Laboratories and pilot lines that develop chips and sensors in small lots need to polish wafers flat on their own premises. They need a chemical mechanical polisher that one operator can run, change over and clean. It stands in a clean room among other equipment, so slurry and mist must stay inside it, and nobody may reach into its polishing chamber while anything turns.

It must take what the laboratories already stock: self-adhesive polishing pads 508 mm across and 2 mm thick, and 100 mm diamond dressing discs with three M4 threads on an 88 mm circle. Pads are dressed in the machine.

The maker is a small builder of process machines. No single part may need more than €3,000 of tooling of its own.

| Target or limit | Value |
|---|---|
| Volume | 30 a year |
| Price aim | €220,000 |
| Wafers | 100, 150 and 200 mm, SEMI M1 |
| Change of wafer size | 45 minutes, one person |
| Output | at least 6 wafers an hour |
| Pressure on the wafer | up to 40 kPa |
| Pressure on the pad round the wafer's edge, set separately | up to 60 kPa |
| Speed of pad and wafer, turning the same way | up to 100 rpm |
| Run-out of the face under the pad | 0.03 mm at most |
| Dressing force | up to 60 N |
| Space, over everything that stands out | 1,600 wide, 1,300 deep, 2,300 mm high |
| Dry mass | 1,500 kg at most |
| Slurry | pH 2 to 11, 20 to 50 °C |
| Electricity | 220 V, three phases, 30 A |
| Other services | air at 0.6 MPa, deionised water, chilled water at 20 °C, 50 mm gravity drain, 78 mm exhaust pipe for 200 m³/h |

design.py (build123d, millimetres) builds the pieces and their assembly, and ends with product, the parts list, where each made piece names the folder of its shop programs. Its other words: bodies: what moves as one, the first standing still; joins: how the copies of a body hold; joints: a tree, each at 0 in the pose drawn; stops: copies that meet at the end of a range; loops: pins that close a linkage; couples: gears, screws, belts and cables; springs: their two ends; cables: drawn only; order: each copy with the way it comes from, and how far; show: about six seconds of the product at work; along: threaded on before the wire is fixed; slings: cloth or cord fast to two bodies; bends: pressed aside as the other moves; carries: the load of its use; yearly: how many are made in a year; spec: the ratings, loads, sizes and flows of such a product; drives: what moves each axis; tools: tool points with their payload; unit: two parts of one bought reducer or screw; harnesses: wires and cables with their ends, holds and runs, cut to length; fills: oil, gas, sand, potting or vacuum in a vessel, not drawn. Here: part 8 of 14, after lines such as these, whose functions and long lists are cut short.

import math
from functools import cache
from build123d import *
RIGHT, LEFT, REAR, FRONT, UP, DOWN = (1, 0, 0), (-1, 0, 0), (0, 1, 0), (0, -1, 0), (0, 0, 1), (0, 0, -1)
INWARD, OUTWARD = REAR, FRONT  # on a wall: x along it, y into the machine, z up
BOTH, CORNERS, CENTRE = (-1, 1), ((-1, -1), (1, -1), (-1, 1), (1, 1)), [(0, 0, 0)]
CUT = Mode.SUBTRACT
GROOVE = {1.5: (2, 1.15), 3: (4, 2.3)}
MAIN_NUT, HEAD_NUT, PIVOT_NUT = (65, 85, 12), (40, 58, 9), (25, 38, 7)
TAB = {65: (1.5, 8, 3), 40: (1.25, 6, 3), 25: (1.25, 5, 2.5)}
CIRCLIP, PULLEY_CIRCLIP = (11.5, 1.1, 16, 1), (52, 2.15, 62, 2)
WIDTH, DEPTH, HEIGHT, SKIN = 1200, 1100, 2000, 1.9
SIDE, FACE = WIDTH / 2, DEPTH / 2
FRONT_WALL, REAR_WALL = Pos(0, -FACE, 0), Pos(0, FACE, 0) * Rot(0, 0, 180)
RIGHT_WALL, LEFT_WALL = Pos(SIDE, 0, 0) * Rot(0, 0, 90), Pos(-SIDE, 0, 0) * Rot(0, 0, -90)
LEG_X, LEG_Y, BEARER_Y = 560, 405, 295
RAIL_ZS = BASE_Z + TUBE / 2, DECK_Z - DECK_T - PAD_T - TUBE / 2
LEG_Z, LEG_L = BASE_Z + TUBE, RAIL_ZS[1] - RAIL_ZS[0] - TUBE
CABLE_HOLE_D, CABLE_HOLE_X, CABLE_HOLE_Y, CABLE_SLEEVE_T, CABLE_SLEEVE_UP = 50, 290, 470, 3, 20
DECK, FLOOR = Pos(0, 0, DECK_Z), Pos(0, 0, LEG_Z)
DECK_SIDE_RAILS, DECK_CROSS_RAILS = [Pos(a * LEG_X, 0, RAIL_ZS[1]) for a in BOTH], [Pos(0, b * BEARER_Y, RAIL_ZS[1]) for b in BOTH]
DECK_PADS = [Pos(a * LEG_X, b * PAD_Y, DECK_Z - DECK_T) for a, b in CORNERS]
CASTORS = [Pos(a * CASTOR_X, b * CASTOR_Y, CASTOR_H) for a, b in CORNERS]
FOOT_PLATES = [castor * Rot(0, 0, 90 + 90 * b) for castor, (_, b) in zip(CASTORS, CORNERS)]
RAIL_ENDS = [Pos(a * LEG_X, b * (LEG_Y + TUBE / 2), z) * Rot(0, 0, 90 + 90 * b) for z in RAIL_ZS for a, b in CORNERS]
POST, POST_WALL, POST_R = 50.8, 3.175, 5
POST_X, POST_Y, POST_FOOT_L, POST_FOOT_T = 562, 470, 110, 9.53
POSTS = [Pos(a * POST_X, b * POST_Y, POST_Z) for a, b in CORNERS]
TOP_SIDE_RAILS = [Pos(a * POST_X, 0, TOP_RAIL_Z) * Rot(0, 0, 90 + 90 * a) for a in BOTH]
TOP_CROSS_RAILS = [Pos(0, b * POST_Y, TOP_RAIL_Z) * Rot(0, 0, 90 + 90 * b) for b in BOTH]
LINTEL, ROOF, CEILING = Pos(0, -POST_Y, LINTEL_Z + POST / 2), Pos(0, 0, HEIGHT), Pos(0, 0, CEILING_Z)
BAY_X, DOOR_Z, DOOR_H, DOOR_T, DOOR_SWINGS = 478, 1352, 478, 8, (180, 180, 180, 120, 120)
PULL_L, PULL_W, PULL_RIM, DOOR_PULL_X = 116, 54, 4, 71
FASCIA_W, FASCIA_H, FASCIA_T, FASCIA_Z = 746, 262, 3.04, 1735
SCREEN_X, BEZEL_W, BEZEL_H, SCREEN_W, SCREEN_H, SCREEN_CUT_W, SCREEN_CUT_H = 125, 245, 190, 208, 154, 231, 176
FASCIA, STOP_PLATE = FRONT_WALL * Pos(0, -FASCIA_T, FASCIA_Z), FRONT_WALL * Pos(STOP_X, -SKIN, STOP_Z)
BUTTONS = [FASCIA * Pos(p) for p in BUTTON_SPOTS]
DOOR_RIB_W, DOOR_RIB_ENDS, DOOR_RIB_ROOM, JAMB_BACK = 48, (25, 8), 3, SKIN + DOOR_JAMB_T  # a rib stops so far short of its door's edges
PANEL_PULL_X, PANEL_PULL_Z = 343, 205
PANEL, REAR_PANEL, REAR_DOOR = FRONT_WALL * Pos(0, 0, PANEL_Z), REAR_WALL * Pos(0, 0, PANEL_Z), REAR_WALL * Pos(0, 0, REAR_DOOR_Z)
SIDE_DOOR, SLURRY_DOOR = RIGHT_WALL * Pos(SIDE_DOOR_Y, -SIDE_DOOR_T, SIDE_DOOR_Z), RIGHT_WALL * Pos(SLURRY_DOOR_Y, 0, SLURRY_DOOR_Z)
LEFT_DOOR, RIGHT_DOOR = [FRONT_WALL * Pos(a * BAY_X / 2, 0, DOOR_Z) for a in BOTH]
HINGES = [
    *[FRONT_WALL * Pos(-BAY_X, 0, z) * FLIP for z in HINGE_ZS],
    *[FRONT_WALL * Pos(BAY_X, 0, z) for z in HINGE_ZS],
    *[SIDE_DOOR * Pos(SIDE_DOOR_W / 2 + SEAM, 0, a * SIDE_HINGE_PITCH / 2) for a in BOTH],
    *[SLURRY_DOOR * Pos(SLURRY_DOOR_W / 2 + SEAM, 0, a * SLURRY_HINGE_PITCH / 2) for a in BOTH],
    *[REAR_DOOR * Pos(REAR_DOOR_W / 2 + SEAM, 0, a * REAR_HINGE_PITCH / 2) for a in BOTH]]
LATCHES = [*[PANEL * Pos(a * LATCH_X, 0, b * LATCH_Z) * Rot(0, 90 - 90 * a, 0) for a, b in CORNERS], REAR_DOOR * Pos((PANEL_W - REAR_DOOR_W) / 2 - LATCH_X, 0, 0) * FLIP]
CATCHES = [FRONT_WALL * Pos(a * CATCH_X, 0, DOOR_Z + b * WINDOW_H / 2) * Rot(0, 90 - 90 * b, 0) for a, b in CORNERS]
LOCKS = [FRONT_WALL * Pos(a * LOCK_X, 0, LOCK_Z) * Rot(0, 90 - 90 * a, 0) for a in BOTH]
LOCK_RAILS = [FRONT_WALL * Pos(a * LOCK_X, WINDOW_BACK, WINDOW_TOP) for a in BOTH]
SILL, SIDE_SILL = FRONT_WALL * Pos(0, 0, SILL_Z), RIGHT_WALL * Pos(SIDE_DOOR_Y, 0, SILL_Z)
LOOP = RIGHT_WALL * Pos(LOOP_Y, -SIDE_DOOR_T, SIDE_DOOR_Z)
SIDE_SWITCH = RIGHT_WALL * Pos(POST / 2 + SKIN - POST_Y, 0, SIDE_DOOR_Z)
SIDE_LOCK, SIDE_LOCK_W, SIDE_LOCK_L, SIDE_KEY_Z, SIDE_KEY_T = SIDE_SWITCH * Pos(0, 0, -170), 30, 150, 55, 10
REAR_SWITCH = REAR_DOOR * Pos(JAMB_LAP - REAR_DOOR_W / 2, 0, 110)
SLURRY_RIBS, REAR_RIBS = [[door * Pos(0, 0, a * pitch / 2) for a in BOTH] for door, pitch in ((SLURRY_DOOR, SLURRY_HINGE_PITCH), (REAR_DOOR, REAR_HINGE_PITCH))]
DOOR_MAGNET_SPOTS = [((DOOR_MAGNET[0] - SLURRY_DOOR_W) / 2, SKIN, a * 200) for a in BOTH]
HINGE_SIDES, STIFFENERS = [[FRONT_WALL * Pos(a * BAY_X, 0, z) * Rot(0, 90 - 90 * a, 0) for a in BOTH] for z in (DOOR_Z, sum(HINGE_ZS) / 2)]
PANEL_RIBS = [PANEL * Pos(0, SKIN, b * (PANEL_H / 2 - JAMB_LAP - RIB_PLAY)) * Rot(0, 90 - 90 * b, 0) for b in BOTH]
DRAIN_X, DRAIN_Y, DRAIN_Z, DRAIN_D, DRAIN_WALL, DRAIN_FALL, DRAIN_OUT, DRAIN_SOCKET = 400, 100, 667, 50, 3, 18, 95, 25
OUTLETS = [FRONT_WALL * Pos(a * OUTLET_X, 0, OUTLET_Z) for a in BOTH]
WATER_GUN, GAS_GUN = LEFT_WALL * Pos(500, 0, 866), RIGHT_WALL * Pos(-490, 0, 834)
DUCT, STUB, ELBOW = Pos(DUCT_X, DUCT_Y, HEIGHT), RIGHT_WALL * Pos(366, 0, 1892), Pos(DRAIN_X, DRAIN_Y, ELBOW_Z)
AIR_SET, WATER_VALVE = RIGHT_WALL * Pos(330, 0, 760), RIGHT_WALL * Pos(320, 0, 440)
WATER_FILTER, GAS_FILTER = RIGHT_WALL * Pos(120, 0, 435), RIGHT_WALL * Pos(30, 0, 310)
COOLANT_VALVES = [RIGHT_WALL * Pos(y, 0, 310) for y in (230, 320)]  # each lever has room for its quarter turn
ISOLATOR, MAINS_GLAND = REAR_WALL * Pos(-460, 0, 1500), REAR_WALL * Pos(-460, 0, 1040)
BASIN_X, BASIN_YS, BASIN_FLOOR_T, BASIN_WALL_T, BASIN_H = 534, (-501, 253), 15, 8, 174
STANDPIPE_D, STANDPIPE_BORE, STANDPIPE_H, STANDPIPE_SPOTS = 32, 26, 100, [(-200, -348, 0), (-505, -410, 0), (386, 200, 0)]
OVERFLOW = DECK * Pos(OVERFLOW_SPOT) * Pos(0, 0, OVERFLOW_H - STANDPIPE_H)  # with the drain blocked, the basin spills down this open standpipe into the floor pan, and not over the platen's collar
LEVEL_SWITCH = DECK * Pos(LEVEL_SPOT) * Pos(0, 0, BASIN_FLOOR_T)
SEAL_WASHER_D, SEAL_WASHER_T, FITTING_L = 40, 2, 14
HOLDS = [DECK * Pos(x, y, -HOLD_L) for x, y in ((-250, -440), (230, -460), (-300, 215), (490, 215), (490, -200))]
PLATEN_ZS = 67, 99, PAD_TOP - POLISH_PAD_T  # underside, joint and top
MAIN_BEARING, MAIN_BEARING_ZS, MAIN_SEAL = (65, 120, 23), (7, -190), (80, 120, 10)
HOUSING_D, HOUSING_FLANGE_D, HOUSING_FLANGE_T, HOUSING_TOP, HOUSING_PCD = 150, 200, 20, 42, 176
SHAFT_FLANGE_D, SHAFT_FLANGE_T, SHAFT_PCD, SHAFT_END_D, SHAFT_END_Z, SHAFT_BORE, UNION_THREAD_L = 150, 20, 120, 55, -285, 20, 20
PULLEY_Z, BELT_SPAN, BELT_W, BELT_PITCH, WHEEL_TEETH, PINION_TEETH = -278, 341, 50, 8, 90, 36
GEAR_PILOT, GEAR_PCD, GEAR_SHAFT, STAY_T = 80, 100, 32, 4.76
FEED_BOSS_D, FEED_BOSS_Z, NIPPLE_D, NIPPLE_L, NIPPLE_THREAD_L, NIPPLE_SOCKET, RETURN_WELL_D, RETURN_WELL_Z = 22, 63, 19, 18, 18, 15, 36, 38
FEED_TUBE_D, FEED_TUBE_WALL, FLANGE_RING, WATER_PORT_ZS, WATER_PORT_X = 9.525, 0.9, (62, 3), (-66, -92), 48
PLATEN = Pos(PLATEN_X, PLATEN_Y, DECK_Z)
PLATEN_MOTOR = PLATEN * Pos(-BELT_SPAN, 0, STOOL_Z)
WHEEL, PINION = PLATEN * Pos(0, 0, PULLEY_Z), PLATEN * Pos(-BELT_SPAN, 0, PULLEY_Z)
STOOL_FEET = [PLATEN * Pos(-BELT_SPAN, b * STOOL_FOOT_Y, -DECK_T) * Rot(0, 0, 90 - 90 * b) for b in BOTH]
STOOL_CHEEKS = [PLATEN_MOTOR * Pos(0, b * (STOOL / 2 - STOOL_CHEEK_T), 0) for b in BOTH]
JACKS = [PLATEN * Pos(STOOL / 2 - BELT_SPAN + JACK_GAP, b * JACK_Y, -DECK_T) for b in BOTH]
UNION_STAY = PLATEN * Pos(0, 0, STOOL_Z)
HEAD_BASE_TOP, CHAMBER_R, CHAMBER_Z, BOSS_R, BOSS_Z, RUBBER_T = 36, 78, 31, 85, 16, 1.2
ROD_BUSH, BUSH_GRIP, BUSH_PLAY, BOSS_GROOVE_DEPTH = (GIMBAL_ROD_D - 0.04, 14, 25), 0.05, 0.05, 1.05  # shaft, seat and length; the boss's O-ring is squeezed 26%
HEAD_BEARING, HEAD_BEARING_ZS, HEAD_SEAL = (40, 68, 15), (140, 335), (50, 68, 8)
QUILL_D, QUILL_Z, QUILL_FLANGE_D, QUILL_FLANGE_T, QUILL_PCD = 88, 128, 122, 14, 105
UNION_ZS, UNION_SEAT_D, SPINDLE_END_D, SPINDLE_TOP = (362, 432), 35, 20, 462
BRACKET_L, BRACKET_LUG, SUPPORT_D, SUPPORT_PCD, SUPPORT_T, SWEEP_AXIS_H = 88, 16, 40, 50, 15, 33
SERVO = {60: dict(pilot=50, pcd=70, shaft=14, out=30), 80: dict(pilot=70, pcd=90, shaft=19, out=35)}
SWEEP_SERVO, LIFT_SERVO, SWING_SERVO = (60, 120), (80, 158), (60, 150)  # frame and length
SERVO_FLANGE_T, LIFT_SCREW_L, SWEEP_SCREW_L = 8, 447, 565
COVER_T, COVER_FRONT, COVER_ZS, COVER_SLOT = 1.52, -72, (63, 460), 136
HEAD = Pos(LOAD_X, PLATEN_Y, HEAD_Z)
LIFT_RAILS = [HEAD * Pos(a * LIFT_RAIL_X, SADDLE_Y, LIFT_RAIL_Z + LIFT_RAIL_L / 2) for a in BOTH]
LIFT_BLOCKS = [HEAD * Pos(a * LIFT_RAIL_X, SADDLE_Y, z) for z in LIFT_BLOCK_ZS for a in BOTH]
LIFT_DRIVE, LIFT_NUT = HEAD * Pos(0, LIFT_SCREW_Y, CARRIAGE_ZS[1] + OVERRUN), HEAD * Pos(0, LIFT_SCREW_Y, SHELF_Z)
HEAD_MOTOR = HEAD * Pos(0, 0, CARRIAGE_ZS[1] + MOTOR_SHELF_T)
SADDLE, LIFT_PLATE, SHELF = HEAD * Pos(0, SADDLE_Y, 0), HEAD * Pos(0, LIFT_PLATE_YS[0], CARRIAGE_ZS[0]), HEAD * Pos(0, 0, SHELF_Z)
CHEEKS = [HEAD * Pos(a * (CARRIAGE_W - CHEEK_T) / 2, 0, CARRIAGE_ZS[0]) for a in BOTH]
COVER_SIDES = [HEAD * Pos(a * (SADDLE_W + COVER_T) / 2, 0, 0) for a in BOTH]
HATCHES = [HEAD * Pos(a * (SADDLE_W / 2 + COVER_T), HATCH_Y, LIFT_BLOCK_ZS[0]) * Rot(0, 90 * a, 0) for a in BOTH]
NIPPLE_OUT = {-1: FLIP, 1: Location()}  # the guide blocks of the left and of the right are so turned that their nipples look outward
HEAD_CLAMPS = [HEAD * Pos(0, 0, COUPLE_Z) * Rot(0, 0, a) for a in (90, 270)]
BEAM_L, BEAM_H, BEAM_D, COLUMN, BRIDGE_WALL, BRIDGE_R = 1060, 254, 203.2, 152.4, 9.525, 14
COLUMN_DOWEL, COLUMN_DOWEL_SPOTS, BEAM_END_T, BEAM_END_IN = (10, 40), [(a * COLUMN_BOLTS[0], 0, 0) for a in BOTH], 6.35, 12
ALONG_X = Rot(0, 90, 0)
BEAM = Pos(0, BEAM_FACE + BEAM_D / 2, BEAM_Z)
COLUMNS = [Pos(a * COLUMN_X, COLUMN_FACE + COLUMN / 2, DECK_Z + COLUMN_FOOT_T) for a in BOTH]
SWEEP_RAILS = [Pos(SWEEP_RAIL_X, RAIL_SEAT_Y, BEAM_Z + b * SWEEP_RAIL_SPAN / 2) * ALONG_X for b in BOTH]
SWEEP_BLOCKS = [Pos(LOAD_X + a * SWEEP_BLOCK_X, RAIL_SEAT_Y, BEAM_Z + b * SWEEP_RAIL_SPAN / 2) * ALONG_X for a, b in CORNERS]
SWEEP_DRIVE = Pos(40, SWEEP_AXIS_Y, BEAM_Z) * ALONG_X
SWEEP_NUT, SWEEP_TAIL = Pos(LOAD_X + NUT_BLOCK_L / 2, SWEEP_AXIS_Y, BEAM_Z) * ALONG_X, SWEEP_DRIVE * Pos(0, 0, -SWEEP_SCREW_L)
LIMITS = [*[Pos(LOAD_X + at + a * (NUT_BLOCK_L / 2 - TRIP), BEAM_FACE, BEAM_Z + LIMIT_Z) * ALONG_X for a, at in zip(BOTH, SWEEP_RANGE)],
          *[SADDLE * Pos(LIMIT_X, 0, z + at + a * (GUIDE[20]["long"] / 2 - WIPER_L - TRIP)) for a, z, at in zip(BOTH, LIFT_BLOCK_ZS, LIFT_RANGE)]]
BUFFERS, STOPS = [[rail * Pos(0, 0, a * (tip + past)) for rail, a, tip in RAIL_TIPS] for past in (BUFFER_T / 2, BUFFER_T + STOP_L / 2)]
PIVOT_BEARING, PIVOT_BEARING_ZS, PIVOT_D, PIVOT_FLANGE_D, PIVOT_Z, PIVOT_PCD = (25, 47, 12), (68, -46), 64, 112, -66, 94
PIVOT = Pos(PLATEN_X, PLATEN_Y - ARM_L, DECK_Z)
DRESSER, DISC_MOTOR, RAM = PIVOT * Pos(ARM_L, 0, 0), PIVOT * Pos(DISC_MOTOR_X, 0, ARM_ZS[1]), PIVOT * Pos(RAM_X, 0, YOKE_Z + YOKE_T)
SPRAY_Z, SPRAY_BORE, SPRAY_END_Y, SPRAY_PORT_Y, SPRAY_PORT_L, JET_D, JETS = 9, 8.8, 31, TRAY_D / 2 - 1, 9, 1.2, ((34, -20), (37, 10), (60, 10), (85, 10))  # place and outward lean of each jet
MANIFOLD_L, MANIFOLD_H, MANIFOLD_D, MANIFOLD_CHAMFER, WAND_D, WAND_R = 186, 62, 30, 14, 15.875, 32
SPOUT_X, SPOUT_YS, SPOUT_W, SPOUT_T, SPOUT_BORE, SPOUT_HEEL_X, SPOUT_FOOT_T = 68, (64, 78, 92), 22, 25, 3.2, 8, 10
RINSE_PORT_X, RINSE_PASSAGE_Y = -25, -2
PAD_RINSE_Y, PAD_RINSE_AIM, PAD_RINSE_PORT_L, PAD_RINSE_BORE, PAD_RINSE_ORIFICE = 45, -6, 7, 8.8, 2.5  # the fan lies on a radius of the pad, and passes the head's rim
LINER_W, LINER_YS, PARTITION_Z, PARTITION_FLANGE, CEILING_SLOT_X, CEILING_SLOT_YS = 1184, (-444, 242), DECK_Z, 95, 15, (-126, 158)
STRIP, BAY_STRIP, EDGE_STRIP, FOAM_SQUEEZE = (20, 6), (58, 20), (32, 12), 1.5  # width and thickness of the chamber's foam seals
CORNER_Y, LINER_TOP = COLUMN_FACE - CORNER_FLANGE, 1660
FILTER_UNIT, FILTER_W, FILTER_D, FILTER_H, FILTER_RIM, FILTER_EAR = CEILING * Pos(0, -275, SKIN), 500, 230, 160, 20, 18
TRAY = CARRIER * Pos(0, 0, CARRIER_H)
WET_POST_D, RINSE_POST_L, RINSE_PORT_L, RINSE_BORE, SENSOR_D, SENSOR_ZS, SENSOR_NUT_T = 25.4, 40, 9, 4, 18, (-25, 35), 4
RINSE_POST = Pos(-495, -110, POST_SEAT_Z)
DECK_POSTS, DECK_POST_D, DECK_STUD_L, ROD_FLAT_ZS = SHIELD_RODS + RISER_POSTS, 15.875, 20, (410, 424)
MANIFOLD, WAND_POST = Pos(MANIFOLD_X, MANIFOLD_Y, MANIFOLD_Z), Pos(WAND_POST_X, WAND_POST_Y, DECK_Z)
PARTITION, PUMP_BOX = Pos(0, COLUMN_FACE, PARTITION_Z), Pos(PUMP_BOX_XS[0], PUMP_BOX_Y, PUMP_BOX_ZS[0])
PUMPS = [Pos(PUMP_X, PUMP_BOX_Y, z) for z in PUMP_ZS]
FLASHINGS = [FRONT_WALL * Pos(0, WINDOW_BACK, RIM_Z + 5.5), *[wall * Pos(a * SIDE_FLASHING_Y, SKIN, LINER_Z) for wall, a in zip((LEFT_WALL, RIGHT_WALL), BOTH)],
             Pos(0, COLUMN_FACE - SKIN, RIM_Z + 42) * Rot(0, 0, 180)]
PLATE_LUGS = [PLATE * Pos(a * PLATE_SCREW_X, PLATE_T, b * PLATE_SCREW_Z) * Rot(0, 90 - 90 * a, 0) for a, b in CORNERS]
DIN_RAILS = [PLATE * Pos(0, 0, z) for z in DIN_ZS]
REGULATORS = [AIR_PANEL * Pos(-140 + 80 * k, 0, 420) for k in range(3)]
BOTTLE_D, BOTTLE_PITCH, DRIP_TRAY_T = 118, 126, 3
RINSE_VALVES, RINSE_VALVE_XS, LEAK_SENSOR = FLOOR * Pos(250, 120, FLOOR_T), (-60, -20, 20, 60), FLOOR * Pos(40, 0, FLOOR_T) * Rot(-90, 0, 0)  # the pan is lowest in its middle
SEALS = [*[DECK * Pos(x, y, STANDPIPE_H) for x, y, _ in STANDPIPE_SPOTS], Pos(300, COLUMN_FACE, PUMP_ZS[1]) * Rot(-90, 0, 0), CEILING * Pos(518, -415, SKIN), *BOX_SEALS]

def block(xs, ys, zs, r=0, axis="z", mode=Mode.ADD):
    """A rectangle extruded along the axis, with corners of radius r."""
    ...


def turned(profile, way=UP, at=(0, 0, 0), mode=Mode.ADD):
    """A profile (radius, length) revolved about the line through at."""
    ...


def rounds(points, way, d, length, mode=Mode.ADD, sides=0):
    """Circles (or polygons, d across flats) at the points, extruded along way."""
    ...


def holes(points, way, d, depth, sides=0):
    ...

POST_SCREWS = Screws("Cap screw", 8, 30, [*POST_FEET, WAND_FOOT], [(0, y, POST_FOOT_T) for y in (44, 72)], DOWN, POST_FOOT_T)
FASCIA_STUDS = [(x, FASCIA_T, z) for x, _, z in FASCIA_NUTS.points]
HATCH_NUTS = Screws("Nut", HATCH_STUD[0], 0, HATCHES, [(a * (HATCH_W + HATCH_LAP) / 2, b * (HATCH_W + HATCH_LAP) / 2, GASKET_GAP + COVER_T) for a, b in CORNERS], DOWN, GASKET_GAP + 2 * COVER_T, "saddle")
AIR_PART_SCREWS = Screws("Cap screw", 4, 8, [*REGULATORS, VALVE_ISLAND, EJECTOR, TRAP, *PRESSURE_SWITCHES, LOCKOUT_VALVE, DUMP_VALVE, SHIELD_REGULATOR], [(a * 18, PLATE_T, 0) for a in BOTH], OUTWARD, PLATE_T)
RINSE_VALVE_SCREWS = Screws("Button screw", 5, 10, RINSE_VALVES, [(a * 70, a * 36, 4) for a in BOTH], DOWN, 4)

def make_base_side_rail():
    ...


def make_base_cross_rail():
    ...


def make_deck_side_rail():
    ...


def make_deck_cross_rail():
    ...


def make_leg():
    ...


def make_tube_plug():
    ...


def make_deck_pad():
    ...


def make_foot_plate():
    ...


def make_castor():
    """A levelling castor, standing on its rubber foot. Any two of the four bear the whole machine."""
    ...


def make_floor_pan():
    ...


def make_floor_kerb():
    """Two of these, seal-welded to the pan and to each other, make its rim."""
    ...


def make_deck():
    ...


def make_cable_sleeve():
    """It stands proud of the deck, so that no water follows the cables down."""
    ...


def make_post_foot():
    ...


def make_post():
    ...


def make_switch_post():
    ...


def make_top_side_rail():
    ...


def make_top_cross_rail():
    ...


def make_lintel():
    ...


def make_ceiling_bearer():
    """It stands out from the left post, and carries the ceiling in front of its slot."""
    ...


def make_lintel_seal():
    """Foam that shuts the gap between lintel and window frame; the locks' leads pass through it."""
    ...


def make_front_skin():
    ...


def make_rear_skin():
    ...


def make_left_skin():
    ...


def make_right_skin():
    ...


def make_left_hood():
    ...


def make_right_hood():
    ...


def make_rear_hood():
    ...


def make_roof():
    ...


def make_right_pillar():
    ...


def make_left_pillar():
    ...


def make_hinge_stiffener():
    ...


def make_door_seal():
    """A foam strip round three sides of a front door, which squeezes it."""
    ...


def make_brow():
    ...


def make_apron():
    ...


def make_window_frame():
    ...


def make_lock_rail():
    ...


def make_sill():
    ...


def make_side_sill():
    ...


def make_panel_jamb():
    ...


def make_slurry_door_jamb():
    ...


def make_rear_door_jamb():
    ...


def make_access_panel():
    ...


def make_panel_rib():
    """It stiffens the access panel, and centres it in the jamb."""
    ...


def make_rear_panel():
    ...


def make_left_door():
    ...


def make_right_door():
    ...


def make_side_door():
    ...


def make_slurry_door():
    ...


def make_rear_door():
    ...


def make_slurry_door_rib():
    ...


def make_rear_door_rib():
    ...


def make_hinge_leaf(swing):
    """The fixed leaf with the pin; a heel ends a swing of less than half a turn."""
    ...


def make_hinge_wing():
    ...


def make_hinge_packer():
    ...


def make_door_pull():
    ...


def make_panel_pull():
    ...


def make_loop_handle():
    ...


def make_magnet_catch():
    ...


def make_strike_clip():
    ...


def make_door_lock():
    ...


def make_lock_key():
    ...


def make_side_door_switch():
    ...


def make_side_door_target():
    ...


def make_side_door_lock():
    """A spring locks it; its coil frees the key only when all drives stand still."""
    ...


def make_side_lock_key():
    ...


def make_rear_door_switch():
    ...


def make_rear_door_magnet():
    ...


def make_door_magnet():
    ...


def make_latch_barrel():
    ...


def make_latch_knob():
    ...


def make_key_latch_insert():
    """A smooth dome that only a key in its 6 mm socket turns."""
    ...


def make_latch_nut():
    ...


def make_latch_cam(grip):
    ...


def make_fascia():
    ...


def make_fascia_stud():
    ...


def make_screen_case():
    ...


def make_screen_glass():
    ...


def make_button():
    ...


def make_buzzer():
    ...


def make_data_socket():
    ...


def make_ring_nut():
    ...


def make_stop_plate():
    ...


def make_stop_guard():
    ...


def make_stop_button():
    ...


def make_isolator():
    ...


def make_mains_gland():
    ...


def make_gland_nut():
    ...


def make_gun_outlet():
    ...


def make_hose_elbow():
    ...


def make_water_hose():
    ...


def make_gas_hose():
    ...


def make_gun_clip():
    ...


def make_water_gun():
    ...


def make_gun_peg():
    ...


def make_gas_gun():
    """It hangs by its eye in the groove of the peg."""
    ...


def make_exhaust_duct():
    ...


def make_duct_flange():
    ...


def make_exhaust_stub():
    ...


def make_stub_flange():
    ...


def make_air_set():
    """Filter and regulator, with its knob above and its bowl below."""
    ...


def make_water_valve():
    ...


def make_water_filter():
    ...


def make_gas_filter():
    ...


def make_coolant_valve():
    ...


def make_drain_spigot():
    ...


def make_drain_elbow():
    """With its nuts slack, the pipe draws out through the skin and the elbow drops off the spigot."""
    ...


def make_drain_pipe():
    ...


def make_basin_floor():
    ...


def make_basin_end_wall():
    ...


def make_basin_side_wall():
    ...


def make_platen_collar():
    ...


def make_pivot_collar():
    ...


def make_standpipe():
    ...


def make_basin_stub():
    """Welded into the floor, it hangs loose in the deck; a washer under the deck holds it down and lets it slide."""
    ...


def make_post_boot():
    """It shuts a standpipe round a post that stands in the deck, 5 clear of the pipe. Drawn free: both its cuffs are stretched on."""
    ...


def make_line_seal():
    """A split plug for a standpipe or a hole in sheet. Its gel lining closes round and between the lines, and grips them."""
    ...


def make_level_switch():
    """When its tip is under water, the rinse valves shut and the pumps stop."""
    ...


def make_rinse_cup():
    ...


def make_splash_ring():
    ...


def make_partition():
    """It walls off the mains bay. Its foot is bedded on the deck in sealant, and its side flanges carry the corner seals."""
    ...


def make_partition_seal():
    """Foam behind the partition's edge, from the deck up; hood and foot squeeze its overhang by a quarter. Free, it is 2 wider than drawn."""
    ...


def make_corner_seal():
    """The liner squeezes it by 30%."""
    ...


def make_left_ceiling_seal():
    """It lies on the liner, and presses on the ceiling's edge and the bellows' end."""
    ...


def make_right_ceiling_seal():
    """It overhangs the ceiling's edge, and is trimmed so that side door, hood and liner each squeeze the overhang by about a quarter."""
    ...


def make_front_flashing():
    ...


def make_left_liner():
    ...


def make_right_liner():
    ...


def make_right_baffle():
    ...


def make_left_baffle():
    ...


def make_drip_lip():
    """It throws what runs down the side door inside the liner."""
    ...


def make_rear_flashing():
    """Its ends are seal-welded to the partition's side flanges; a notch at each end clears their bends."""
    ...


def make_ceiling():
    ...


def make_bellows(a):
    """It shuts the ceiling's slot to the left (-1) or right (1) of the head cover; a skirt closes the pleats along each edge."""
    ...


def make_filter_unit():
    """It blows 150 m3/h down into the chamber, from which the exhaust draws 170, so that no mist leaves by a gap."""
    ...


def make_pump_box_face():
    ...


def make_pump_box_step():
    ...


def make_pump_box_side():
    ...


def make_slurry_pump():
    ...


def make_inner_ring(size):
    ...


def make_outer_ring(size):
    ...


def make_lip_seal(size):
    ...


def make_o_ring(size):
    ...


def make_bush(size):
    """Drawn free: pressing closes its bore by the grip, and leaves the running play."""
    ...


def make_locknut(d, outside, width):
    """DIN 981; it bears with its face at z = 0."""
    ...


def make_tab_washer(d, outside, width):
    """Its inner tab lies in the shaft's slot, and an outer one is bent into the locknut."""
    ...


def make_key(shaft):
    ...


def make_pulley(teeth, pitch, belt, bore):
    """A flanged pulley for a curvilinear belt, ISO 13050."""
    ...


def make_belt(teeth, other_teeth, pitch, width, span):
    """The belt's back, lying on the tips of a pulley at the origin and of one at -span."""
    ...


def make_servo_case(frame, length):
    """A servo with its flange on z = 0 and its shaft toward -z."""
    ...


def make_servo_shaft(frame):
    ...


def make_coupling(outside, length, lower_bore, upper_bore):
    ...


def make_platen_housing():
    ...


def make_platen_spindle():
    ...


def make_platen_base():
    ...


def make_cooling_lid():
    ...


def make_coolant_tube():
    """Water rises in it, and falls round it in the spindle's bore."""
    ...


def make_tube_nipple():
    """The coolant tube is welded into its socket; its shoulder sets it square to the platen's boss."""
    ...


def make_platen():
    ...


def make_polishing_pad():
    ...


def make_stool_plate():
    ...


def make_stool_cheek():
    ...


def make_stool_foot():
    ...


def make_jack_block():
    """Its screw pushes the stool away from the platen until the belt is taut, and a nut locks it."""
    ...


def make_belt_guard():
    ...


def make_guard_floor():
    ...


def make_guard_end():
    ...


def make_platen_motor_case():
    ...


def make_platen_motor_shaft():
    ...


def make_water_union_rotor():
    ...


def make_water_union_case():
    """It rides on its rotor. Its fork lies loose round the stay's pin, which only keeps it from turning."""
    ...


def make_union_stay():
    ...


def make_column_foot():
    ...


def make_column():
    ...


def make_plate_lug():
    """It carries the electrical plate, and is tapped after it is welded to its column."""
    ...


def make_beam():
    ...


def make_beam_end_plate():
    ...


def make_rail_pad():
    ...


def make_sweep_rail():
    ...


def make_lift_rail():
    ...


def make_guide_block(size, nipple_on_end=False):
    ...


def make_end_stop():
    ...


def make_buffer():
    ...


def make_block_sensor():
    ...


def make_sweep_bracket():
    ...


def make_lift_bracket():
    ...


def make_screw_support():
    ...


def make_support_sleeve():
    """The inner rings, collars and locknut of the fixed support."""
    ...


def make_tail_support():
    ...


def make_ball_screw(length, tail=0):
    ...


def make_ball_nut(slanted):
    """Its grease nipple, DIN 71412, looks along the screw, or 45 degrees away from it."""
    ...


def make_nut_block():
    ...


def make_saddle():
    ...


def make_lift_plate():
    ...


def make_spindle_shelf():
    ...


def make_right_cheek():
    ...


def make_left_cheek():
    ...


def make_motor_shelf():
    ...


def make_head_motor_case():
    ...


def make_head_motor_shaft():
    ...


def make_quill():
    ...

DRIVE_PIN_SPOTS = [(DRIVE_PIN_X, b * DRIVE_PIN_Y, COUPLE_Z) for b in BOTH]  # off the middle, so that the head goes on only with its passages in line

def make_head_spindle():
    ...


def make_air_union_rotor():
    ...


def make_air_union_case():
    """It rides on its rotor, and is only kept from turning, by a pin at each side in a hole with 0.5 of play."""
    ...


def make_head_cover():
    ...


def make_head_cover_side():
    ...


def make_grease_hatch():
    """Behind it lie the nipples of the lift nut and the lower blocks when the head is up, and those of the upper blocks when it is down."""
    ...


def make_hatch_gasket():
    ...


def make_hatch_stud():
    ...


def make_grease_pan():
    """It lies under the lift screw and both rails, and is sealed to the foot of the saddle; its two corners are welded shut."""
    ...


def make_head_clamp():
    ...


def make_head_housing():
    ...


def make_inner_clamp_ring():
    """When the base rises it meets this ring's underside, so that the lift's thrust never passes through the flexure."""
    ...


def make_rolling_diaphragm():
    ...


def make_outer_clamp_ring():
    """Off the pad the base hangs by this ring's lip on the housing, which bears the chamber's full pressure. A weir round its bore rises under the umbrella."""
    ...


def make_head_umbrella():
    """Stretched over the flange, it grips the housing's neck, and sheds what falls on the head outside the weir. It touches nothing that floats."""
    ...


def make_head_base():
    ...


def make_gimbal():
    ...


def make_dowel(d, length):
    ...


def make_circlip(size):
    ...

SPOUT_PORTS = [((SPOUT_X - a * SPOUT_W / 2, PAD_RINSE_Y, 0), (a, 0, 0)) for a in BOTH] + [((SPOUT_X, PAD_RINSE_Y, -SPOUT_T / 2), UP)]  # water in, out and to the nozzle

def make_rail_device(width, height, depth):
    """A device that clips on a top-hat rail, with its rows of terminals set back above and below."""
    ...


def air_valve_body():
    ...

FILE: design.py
def make_lockout_valve():
    """A quarter turn shuts the supply and vents the machine; its knob takes a padlock."""
    with BuildPart() as part:
        air_valve_body()
        rounds([(0, -44, 0)], OUTWARD, 34, 6)
        block(40, (-66, -50), 10, 3, "y")
        holes([(12, -58, -5)], UP, 7, 10)
    return part.part


def make_dump_valve():
    with BuildPart() as part:
        air_valve_body()
        block(30, (-84, -44), 30, 3, "y")
        rounds([(0, -22, -20)], DOWN, 18, 36)  # silencer
    return part.part


def make_shield_regulator():
    """It holds the shield's downward stroke to 63 N, and under 100 N with its weight."""
    with BuildPart() as part:
        air_valve_body()
        rounds([(0, -44, 0)], OUTWARD, 28, 30)
    return part.part


def make_vacuum_ejector():
    with BuildPart() as part:
        block(70, (-22, 0), 36, 3, "y")
        rounds([(35, -11, 0)], RIGHT, 16, 32)
        AIR_PART_SCREWS.tap(REGULATORS[0], [0])
    return part.part


def make_water_trap():
    with BuildPart() as part:
        block(54, (-54, 0), 30, 4)
        turned([(0, 15), (22, 15), (22, 110, 10), (0, 110)], DOWN, (0, -28, 0))
        AIR_PART_SCREWS.tap(REGULATORS[0], [0])
    return part.part


def make_rinse_valves():
    with BuildPart() as part:
        block(170, 88, (0, 4), 5)
        block(170, 56, (0, 36), 3)
        rounds([(x, 10, 36) for x in RINSE_VALVE_XS[:3]], UP, 30, 48)
        rounds([(x, -17, 36) for x in RINSE_VALVE_XS], UP, 13, FITTING_L)
        rounds([(85, 0, 20)], RIGHT, 20, FITTING_L)
        RINSE_VALVE_SCREWS.clear(RINSE_VALVES)
    return part.part


def make_drip_tray():
    with BuildPart() as part:
        block(3 * BOTTLE_PITCH + 12, BOTTLE_PITCH + 14, (0, 70), 15)
        block(3 * BOTTLE_PITCH + 6, BOTTLE_PITCH + 8, (DRIP_TRAY_T, 70), 12, mode=CUT)
    return part.part


def make_slurry_bottle():
    r = BOTTLE_D / 2
    with BuildPart() as part:
        turned([(0, 0), (r, 0, 8), (r, 190, 20), (24, 220), (24, 245), (4, 245), (4, 242), (22, 242), (22, 219), (r - 1.5, 189, 18), (r - 1.5, 1.5, 7), (0, 1.5)])
    return part.part


# ---------------------------------------------------------------- assembly

OVER, AXIS_INWARD = Rot(180, 0, 0), Rot(-90, 0, 0)
SWEEP_MOTOR, LIFT_MOTOR = [drive * Pos(0, 0, BRACKET_L) * Rot(0, 0, 180) for drive in (SWEEP_DRIVE, LIFT_DRIVE)]
SWING_MOTOR = PIVOT * Pos(0, 0, PIVOT_Z) * OVER
SLURRY_FITTINGS = [MANIFOLD * Pos(SPOUT_X + SPOUT_W / 2, y, 0) * ALONG_X for y in SPOUT_YS]
WATER_FITTINGS = [MANIFOLD * Pos(RINSE_PORT_X, MANIFOLD_D / 2, 0) * AXIS_INWARD, DRESSER * OVER, TRAY * Pos(0, SPRAY_PORT_Y, SPRAY_Z) * AXIS_INWARD, RINSE_POST * Pos(0, 0, RINSE_POST_L),
                  *[MANIFOLD * Location(Plane(mouth, z_dir=-Vector(way))) for mouth, way in SPOUT_PORTS[:2]]]
FAN_NOZZLE = MANIFOLD * Pos(SPOUT_PORTS[2][0]) * Rot(0, 0, PAD_RINSE_AIM)
OUTLET_FITTINGS = [outlet * Pos(0, 14, 0) * AXIS_INWARD for outlet in OUTLETS]
MAIN_LOCK, HEAD_LOCK, PIVOT_LOCK = Pos(0, 0, MAIN_BEARING_ZS[1]) * OVER, Pos(0, 0, HEAD_BEARING_ZS[1] + HEAD_BEARING[2]), Pos(0, 0, PIVOT_BEARING_ZS[1]) * OVER
DIN_DEVICES = {  # rail, place along it, width, height, depth
    "Main breaker": (0, -225, 72, 84, 76), "Contactor": (0, -165, 45, 84, 98), "Axis breaker": (0, -114, 54, 84, 76), "Control breaker": (0, -68, 36, 84, 76), "Power supply": (0, 0, 86, 125, 129),
    "Safety relay": (0, 72, 45, 100, 118), "Controller": (0, 175, 150, 90, 90), "Terminal strip": (1, 0, 420, 56, 48)}


def rail_device(name):
    rail, x, *size = DIN_DEVICES[name]
    return DIN_RAILS[rail] * Pos(x, 0, 0) * make_rail_device(*size)


def placed(places, piece):
    return [place * piece for place in places]


def levels(place, zs):
    return [place * Pos(0, 0, z) for z in zs]


if __name__ == "__main__":
    assembly = Compound(children=[
        *placed([Pos(a * LEG_X, 0, RAIL_ZS[0]) for a in BOTH], make_base_side_rail()),  # Base side rail
        *placed([Pos(0, b * LEG_Y, RAIL_ZS[0]) for b in BOTH], make_base_cross_rail()),  # Base cross rail
        *placed(DECK_SIDE_RAILS, make_deck_side_rail()),  # Deck side rail
        *placed(DECK_CROSS_RAILS, make_deck_cross_rail()),  # Deck cross rail
        *placed([Pos(a * LEG_X, b * LEG_Y, LEG_Z) for a, b in CORNERS], make_leg()),  # Leg
        *placed(RAIL_ENDS, make_tube_plug()),  # Tube plug
        *placed(DECK_PADS, make_deck_pad()),  # Deck pad
        *placed(FOOT_PLATES, make_foot_plate()),  # Foot plate
        *placed(CASTORS, make_castor()),  # Castor
        FLOOR * make_floor_pan(),  # Floor pan-1
        *placed([FLOOR * Rot(0, 0, a) for a in (0, 180)], make_floor_kerb()),  # Floor kerb
        DECK * make_deck(),  # Deck-1
        *placed([DECK * Pos(a * CABLE_HOLE_X, CABLE_HOLE_Y, 0) for a in BOTH], make_cable_sleeve()),  # Cable sleeve
        *placed(POST_SCREWS.places, make_post_foot()),  # Post foot
        *placed(POSTS[:1] + POSTS[2:], make_post()),  # Post
        POSTS[1] * make_switch_post(),  # Switch post-1
        *placed(TOP_SIDE_RAILS, make_top_side_rail()),  # Top side rail
        *placed(TOP_CROSS_RAILS, make_top_cross_rail()),  # Top cross rail
        LINTEL * make_lintel(),  # Lintel-1
        FRONT_WALL * make_front_skin(),  # Front skin-1
        REAR_WALL * make_rear_skin(),  # Rear skin-1
        LEFT_WALL * make_left_skin(),  # Left skin-1
        RIGHT_WALL * make_right_skin(),  # Right skin-1
        LEFT_WALL * make_left_hood(),  # Left hood-1
        RIGHT_WALL * make_right_hood(),  # Right hood-1
        REAR_WALL * make_rear_hood(),  # Rear hood-1
        ROOF * make_roof(),  # Roof-1
        FRONT_WALL * make_left_pillar(),  # Left pillar-1
        FRONT_WALL * make_right_pillar(),  # Right pillar-1
        *placed(STIFFENERS, make_hinge_stiffener()),  # Hinge stiffener
        *placed(HINGE_SIDES, make_door_seal()),  # Door seal
        FRONT_WALL * make_brow(),  # Brow-1
        FRONT_WALL * make_apron(),  # Apron-1
        FRONT_WALL * make_window_frame(),  # Window frame-1
        *placed(LOCK_RAILS, make_lock_rail()),  # Lock rail
        SILL * make_sill(),  # Sill-1
        SIDE_SILL * make_side_sill(),  # Side sill-1
        *placed([PANEL, REAR_PANEL], make_panel_jamb()),  # Panel jamb
        SLURRY_DOOR * make_slurry_door_jamb(),  # Slurry door jamb-1
        REAR_DOOR * make_rear_door_jamb(),  # Rear door jamb-1
        PANEL * make_access_panel(),  # Access panel-1
        *placed(PANEL_RIBS, make_panel_rib()),  # Panel rib
        REAR_PANEL * make_rear_panel(),  # Rear panel-1
        LEFT_DOOR * make_left_door(),  # Left door-1
        RIGHT_DOOR * make_right_door(),  # Right door-1
        SIDE_DOOR * make_side_door(),  # Side door-1
        SLURRY_DOOR * make_slurry_door(),  # Slurry door-1
        REAR_DOOR * make_rear_door(),  # Rear door-1
        *placed(SLURRY_RIBS, make_slurry_door_rib()),  # Slurry door rib
        *placed(REAR_RIBS, make_rear_door_rib()),  # Rear door rib

        *placed(HINGES[:6], make_hinge_leaf(DOOR_SWINGS[0])),  # Hinge leaf
        *placed(HINGES[:6], make_hinge_wing()),  # Hinge wing
        *placed(HINGES[6:], make_hinge_leaf(DOOR_SWINGS[3])),  # Service hinge leaf
        *placed(HINGES[6:], make_hinge_wing()),  # Service hinge wing
        *placed(HINGES[4:6], make_hinge_packer()),  # Hinge packer
        *placed([FRONT_WALL * Pos(a * DOOR_PULL_X, 0, DOOR_Z) * Rot(0, -90 * a, 0) for a in BOTH], make_door_pull()),  # Door pull
        *placed([PANEL * Pos(a * PANEL_PULL_X, 0, PANEL_PULL_Z) for a in BOTH], make_panel_pull()),  # Panel pull
        LOOP * make_loop_handle(),  # Loop handle-1
        *placed(CATCHES, make_magnet_catch()),  # Magnet catch
        *placed(CATCHES, make_strike_clip()),  # Strike clip
        *placed(LOCKS, make_door_lock()),  # Door lock
        *placed(LOCKS, make_lock_key()),  # Lock key
        SIDE_SWITCH * make_side_door_switch(),  # Side door switch-1
        SIDE_SWITCH * make_side_door_target(),  # Side door magnet-1
        SIDE_LOCK * make_side_door_lock(),  # Side door lock-1
        SIDE_LOCK * make_side_lock_key(),  # Side lock key-1
        RIGHT_WALL * make_drip_lip(),  # Drip lip-1
        REAR_SWITCH * make_rear_door_switch(),  # Rear door switch-1
        REAR_SWITCH * make_rear_door_magnet(),  # Rear door magnet-1
        *placed([SLURRY_DOOR * Pos(p) * AXIS_INWARD for p in DOOR_MAGNET_SPOTS], make_door_magnet()),  # Door magnet
        *placed(LATCHES, make_latch_barrel()),  # Latch barrel
        *placed(LATCHES[:4], make_latch_knob()),  # Latch knob
        LATCHES[4] * make_key_latch_insert(),  # Key latch insert-1
        *placed(LATCHES, make_latch_nut()),  # Latch nut
        *placed(LATCHES[:4], make_latch_cam(2 * SKIN)),  # Latch cam
        LATCHES[4] * make_latch_cam(JAMB_BACK),  # Door latch cam-1
        FASCIA * make_fascia(),  # Fascia-1
        *placed([FASCIA * Pos(stud) * AXIS_INWARD for stud in FASCIA_STUDS], make_fascia_stud()),  # Fascia stud
        FASCIA * Pos(SCREEN_X, 0, 0) * make_screen_case(),  # Screen case-1
        FASCIA * Pos(SCREEN_X, 0, 0) * make_screen_glass(),  # Screen glass-1
        BUTTONS[0] * make_button(),  # Green button-1
        *placed([BUTTONS[k] for k in (1, 4, 6)], make_button()),  # White button
        BUTTONS[2] * make_buzzer(),  # Buzzer-1
        BUTTONS[3] * make_button(),  # Red button-1
        *placed([BUTTONS[k] for k in (5, 7)], make_button()),  # Yellow button
        BUTTONS[8] * make_data_socket(),  # Data socket-1
        *placed([*[button * Pos(0, FASCIA_T, 0) for button in BUTTONS], STOP_PLATE * Pos(0, SKIN, 0)], make_ring_nut()),  # Ring nut
        STOP_PLATE * make_stop_plate(),  # Stop plate-1
        STOP_PLATE * make_stop_guard(),  # Stop guard-1
        STOP_PLATE * make_stop_button(),  # Emergency stop button-1
        ISOLATOR * make_isolator(),  # Isolator-1
        MAINS_GLAND * make_mains_gland(),  # Mains gland-1
        MAINS_GLAND * make_gland_nut(),  # Gland nut-1
        OUTLETS[0] * make_gun_outlet(),  # Water outlet-1
        OUTLETS[1] * make_gun_outlet(),  # Gas outlet-1
        OUTLETS[0] * make_hose_elbow(),  # Water elbow-1
        OUTLETS[1] * make_hose_elbow(),  # Gas elbow-1
        OUTLETS[0] * make_water_hose(),  # Water hose-1
        OUTLETS[1] * make_gas_hose(),  # Gas hose-1
        WATER_GUN * make_gun_clip(),  # Gun clip-1
        WATER_GUN * make_water_gun(),  # Water gun-1
        GAS_GUN * make_gun_peg(),  # Gun peg-1
        GAS_GUN * make_gas_gun(),  # Gas gun-1
        DUCT * make_exhaust_duct(),  # Exhaust duct-1
        DUCT * make_duct_flange(),  # Duct flange-1
        STUB * make_exhaust_stub(),  # Exhaust stub-1
        STUB * make_stub_flange(),  # Stub flange-1
        AIR_SET * make_air_set(),  # Air set-1
        WATER_VALVE * make_water_valve(),  # Water valve-1
        WATER_FILTER * make_water_filter(),  # Water filter-1
        GAS_FILTER * make_gas_filter(),  # Gas filter-1
        *placed(COOLANT_VALVES, make_coolant_valve()),  # Coolant valve
        ELBOW * make_drain_spigot(),  # Drain spigot-1
        ELBOW * make_drain_elbow(),  # Drain elbow-1
        ELBOW * Rot(0, 90 + DRAIN_FALL, 0) * make_drain_pipe(),  # Drain pipe-1
        DECK * make_basin_floor(),  # Basin floor-1
        *placed([DECK * Pos(0, y, 0) * Rot(0, 0, 90 + 90 * b) for y, b in zip(BASIN_YS, BOTH)], make_basin_end_wall()),  # Basin end wall
        *placed([DECK * Pos(a * (BASIN_X - BASIN_WALL_T / 2), sum(BASIN_YS) / 2, 0) for a in BOTH], make_basin_side_wall()),  # Basin side wall
        PLATEN * make_platen_collar(),  # Platen collar-1
        PIVOT * make_pivot_collar(),  # Pivot collar-1
        DRESSER * make_rinse_cup(),  # Rinse cup-1
        *placed([DECK * Pos(p) for p in STANDPIPE_SPOTS] + [OVERFLOW, *DECK_POSTS], make_standpipe()),  # Standpipe
        *placed(SEALS, make_line_seal()),  # Line seal
        LEVEL_SWITCH * make_level_switch(),  # Level switch-1
        *placed(HOLDS, make_basin_stub()),  # Basin stub
        *placed([post * Pos(0, 0, STANDPIPE_H) for post in DECK_POSTS], make_post_boot()),  # Post boot
        PLATEN * make_splash_ring(),  # Splash ring-1
        PARTITION * make_partition(),  # Partition-1
        *placed([PARTITION * Pos(a * (SIDE - SKIN + FOAM_SQUEEZE), BAY_STRIP[1] / 2, 0) * Rot(0, 0, 90 - 90 * a) for a in BOTH], make_partition_seal()),  # Partition seal
        *placed([Pos(a * LINER_W / 2, CORNER_Y + STRIP[0] / 2, 0) * Rot(0, 0, 90 - 90 * a) for a in BOTH], make_corner_seal()),  # Corner seal
        Location() * make_left_ceiling_seal(),  # Left ceiling seal-1
        CEILING * make_right_ceiling_seal(),  # Right ceiling seal-1
        FLASHINGS[0] * make_front_flashing(),  # Front flashing-1
        FLASHINGS[1] * make_left_liner(),  # Left liner-1
        FLASHINGS[2] * make_right_liner(),  # Right liner-1
        Location() * make_left_baffle(),  # Left baffle-1
        Location() * make_right_baffle(),  # Right baffle-1
        FLASHINGS[3] * make_rear_flashing(),  # Rear flashing-1
        CEILING * make_ceiling(),  # Ceiling-1
        CEILING * Pos(-POST_X, POST / 2 - POST_Y, 0) * make_ceiling_bearer(),  # Ceiling bearer-1
        Location() * make_lintel_seal(),  # Lintel seal-1
        CEILING * Pos(0, 0, SKIN) * make_bellows(-1),  # Left bellows-1
        CEILING * Pos(0, 0, SKIN) * make_bellows(1),  # Right bellows-1
        FILTER_UNIT * make_filter_unit(),  # Filter unit-1
        PUMP_BOX * make_pump_box_face(),  # Pump box face-1
        PUMP_BOX * make_pump_box_step(),  # Pump box step-1
        PUMP_BOX * make_pump_box_side(),  # Pump box side-1
        *placed(PUMPS, make_slurry_pump()),  # Slurry pump
        PLATEN * make_platen_housing(),  # Platen housing-1
        PLATEN * make_platen_spindle(),  # Platen spindle-1
        *placed(levels(PLATEN, MAIN_BEARING_ZS), make_inner_ring(MAIN_BEARING)),  # Platen bearing inner
        *placed(levels(PLATEN, MAIN_BEARING_ZS), make_outer_ring(MAIN_BEARING)),  # Platen bearing outer
        PLATEN * Pos(0, 0, HOUSING_TOP) * OVER * make_lip_seal(MAIN_SEAL),  # Platen seal-1
        PLATEN * MAIN_LOCK * make_tab_washer(*MAIN_NUT),  # Platen tab washer-1
        PLATEN * MAIN_LOCK * Pos(0, 0, TAB[MAIN_NUT[0]][0]) * make_locknut(*MAIN_NUT),  # Platen locknut-1
        PLATEN * make_platen_base(),  # Platen base-1
        PLATEN * make_cooling_lid(),  # Cooling lid-1
        PLATEN * make_coolant_tube(),  # Coolant tube-1
        PLATEN * Pos(0, 0, FEED_BOSS_Z) * make_tube_nipple(),  # Tube nipple-1
        PLATEN * Pos(0, 0, PLATEN_ZS[0] + GROOVE[FLANGE_RING[1]][1] / 2) * make_o_ring(FLANGE_RING),  # Flange O-ring-1
        PLATEN * make_platen(),  # Platen-1
        PLATEN * Pos(0, 0, PLATEN_ZS[2]) * make_polishing_pad(),  # Polishing pad-1
        WHEEL * make_pulley(WHEEL_TEETH, BELT_PITCH, BELT_W, SHAFT_END_D),  # Platen pulley-1
        WHEEL * make_key(SHAFT_END_D),  # Platen key-1
        WHEEL * make_circlip(PULLEY_CIRCLIP),  # Pulley circlip-1
        PINION * make_pulley(PINION_TEETH, BELT_PITCH, BELT_W, GEAR_SHAFT),  # Motor pulley-1
        PINION * make_key(GEAR_SHAFT),  # Motor key-1
        WHEEL * make_belt(WHEEL_TEETH, PINION_TEETH, BELT_PITCH, BELT_W, BELT_SPAN),  # Platen belt-1
        PLATEN_MOTOR * make_stool_plate(),  # Stool plate-1
        *placed(STOOL_CHEEKS, make_stool_cheek()),  # Stool cheek
        *placed(STOOL_FEET, make_stool_foot()),  # Stool foot
        *placed(JACKS, make_jack_block()),  # Jack block
        PLATEN_MOTOR * make_platen_motor_case(),  # Platen motor case-1
        PLATEN_MOTOR * make_platen_motor_shaft(),  # Platen motor shaft-1
        PLATEN * Pos(0, 0, SHAFT_END_Z) * make_water_union_rotor(),  # Water union rotor-1
        UNION_STAY * make_water_union_case(),  # Water union case-1
        UNION_STAY * make_union_stay(),  # Union stay-1
        PLATEN * make_belt_guard(),  # Belt guard-1
        PLATEN * make_guard_floor(),  # Guard floor-1
        PLATEN_MOTOR * make_guard_end(),  # Guard end-1
        *placed(COLUMNS, make_column_foot()),  # Column foot
        *placed(COLUMNS, make_column()),  # Column
        *placed(PLATE_LUGS, make_plate_lug()),  # Plate lug
        BEAM * make_beam(),  # Beam-1
        *placed([BEAM * Pos(a * (BEAM_L / 2 - BEAM_END_IN), 0, 0) for a in BOTH], make_beam_end_plate()),  # Beam end plate
        *placed([column * Pos(p) * OVER for column in COLUMNS for p in COLUMN_DOWEL_SPOTS], make_dowel(*COLUMN_DOWEL)),  # Column dowel
        *placed(SWEEP_RAILS, make_rail_pad()),  # Rail pad
        *placed(SWEEP_RAILS, make_sweep_rail()),  # Sweep rail
        *placed([place * NIPPLE_OUT[a] for place, (a, _) in zip(SWEEP_BLOCKS, CORNERS)], make_guide_block(25, nipple_on_end=True)),  # Sweep block
        *placed(STOPS, make_end_stop()),  # End stop
        *placed(BUFFERS, make_buffer()),  # Buffer
        *placed(LIMITS, make_block_sensor()),  # Limit sensor
        SWEEP_DRIVE * make_sweep_bracket(),  # Sweep bracket-1
        *placed([SWEEP_DRIVE, LIFT_DRIVE], make_screw_support()),  # Screw support
        *placed([SWEEP_DRIVE, LIFT_DRIVE], make_support_sleeve()),  # Support sleeve
        SWEEP_TAIL * make_tail_support(),  # Tail support-1
        SWEEP_DRIVE * make_ball_screw(SWEEP_SCREW_L, 21),  # Sweep screw-1
        SWEEP_NUT * make_ball_nut(slanted=False),  # Sweep nut-1
        SWEEP_NUT * make_nut_block(),  # Nut block-1
        SWEEP_DRIVE * Pos(0, 0, 33) * make_coupling(34, 40, 12, SERVO[60]["shaft"]),  # Sweep coupling-1
        SWEEP_MOTOR * make_servo_case(*SWEEP_SERVO),  # Sweep motor case-1
        SWEEP_MOTOR * make_servo_shaft(60),  # Sweep motor shaft-1
        SADDLE * make_saddle(),  # Saddle-1
        *placed(LIFT_RAILS, make_lift_rail()),  # Lift rail
        *placed([place * NIPPLE_OUT[a] for place, (a, _) in zip(LIFT_BLOCKS, CORNERS)], make_guide_block(20)),  # Lift block
        LIFT_DRIVE * make_lift_bracket(),  # Lift bracket-1
        LIFT_DRIVE * make_ball_screw(LIFT_SCREW_L),  # Lift screw-1
        LIFT_NUT * make_ball_nut(slanted=True),  # Lift nut-1
        LIFT_DRIVE * Pos(0, 0, 32) * make_coupling(38, 40, 12, SERVO[80]["shaft"]),  # Lift coupling-1
        LIFT_MOTOR * make_servo_case(*LIFT_SERVO),  # Lift motor case-1
        LIFT_MOTOR * make_servo_shaft(80),  # Lift motor shaft-1
        LIFT_PLATE * make_lift_plate(),  # Lift plate-1
        SHELF * make_spindle_shelf(),  # Spindle shelf-1
        CHEEKS[0] * make_left_cheek(),  # Left cheek-1
        CHEEKS[1] * make_right_cheek(),  # Right cheek-1
        HEAD_MOTOR * make_motor_shelf(),  # Motor shelf-1
        HEAD_MOTOR * make_head_motor_case(),  # Head motor case-1
        HEAD_MOTOR * make_head_motor_shaft(),  # Head motor shaft-1
        HEAD * Pos(0, 0, UNION_ZS[1] + 5) * make_coupling(56, 70, SPINDLE_END_D, SPINDLE_END_D),  # Head coupling-1
        HEAD * make_quill(),  # Quill-1
        HEAD * make_head_spindle(),  # Head spindle-1
        *placed(levels(HEAD, HEAD_BEARING_ZS), make_inner_ring(HEAD_BEARING)),  # Head bearing inner
        *placed(levels(HEAD, HEAD_BEARING_ZS), make_outer_ring(HEAD_BEARING)),  # Head bearing outer
        HEAD * Pos(0, 0, QUILL_Z) * make_lip_seal(HEAD_SEAL),  # Head seal-1
        HEAD * HEAD_LOCK * make_tab_washer(*HEAD_NUT),  # Head tab washer-1
        HEAD * HEAD_LOCK * Pos(0, 0, TAB[HEAD_NUT[0]][0]) * make_locknut(*HEAD_NUT),  # Head locknut-1
        HEAD * make_air_union_rotor(),  # Air union rotor-1
        HEAD * make_air_union_case(),  # Air union case-1
        HEAD * make_head_cover(),  # Head cover-1
        *placed(COVER_SIDES, make_head_cover_side()),  # Head cover side

        *placed([hatch * Pos(x, y, -COVER_T) for hatch in HATCHES for x, y, _ in HATCH_NUTS.points], make_hatch_stud()),  # Hatch stud
        *placed(HATCHES, make_hatch_gasket()),  # Hatch gasket
        *placed(HATCHES, make_grease_hatch()),  # Grease hatch
        HEAD * make_grease_pan(),  # Grease pan-1
        *placed(HEAD_CLAMPS, make_head_clamp()),  # Head clamp
        HEAD * make_head_housing(),  # Head housing-1
        *placed([HEAD * Pos(x, y, z - 5) for x, y, z in DRIVE_PIN_SPOTS], make_dowel(6, 16)),  # Drive pin
        HEAD * make_inner_clamp_ring(),  # Inner clamp ring-1
        HEAD * make_rolling_diaphragm(),  # Rolling diaphragm-1
        HEAD * make_outer_clamp_ring(),  # Outer clamp ring-1
        HEAD * make_head_umbrella(),  # Head umbrella-1
        HEAD * make_head_base(),  # Head base-1
        HEAD * make_gimbal(),  # Gimbal-1
        *placed(levels(HEAD, (HEAD_BASE_TOP, HEAD_BASE_TOP + ROD_BUSH[2])), make_bush(ROD_BUSH)),  # Rod bush
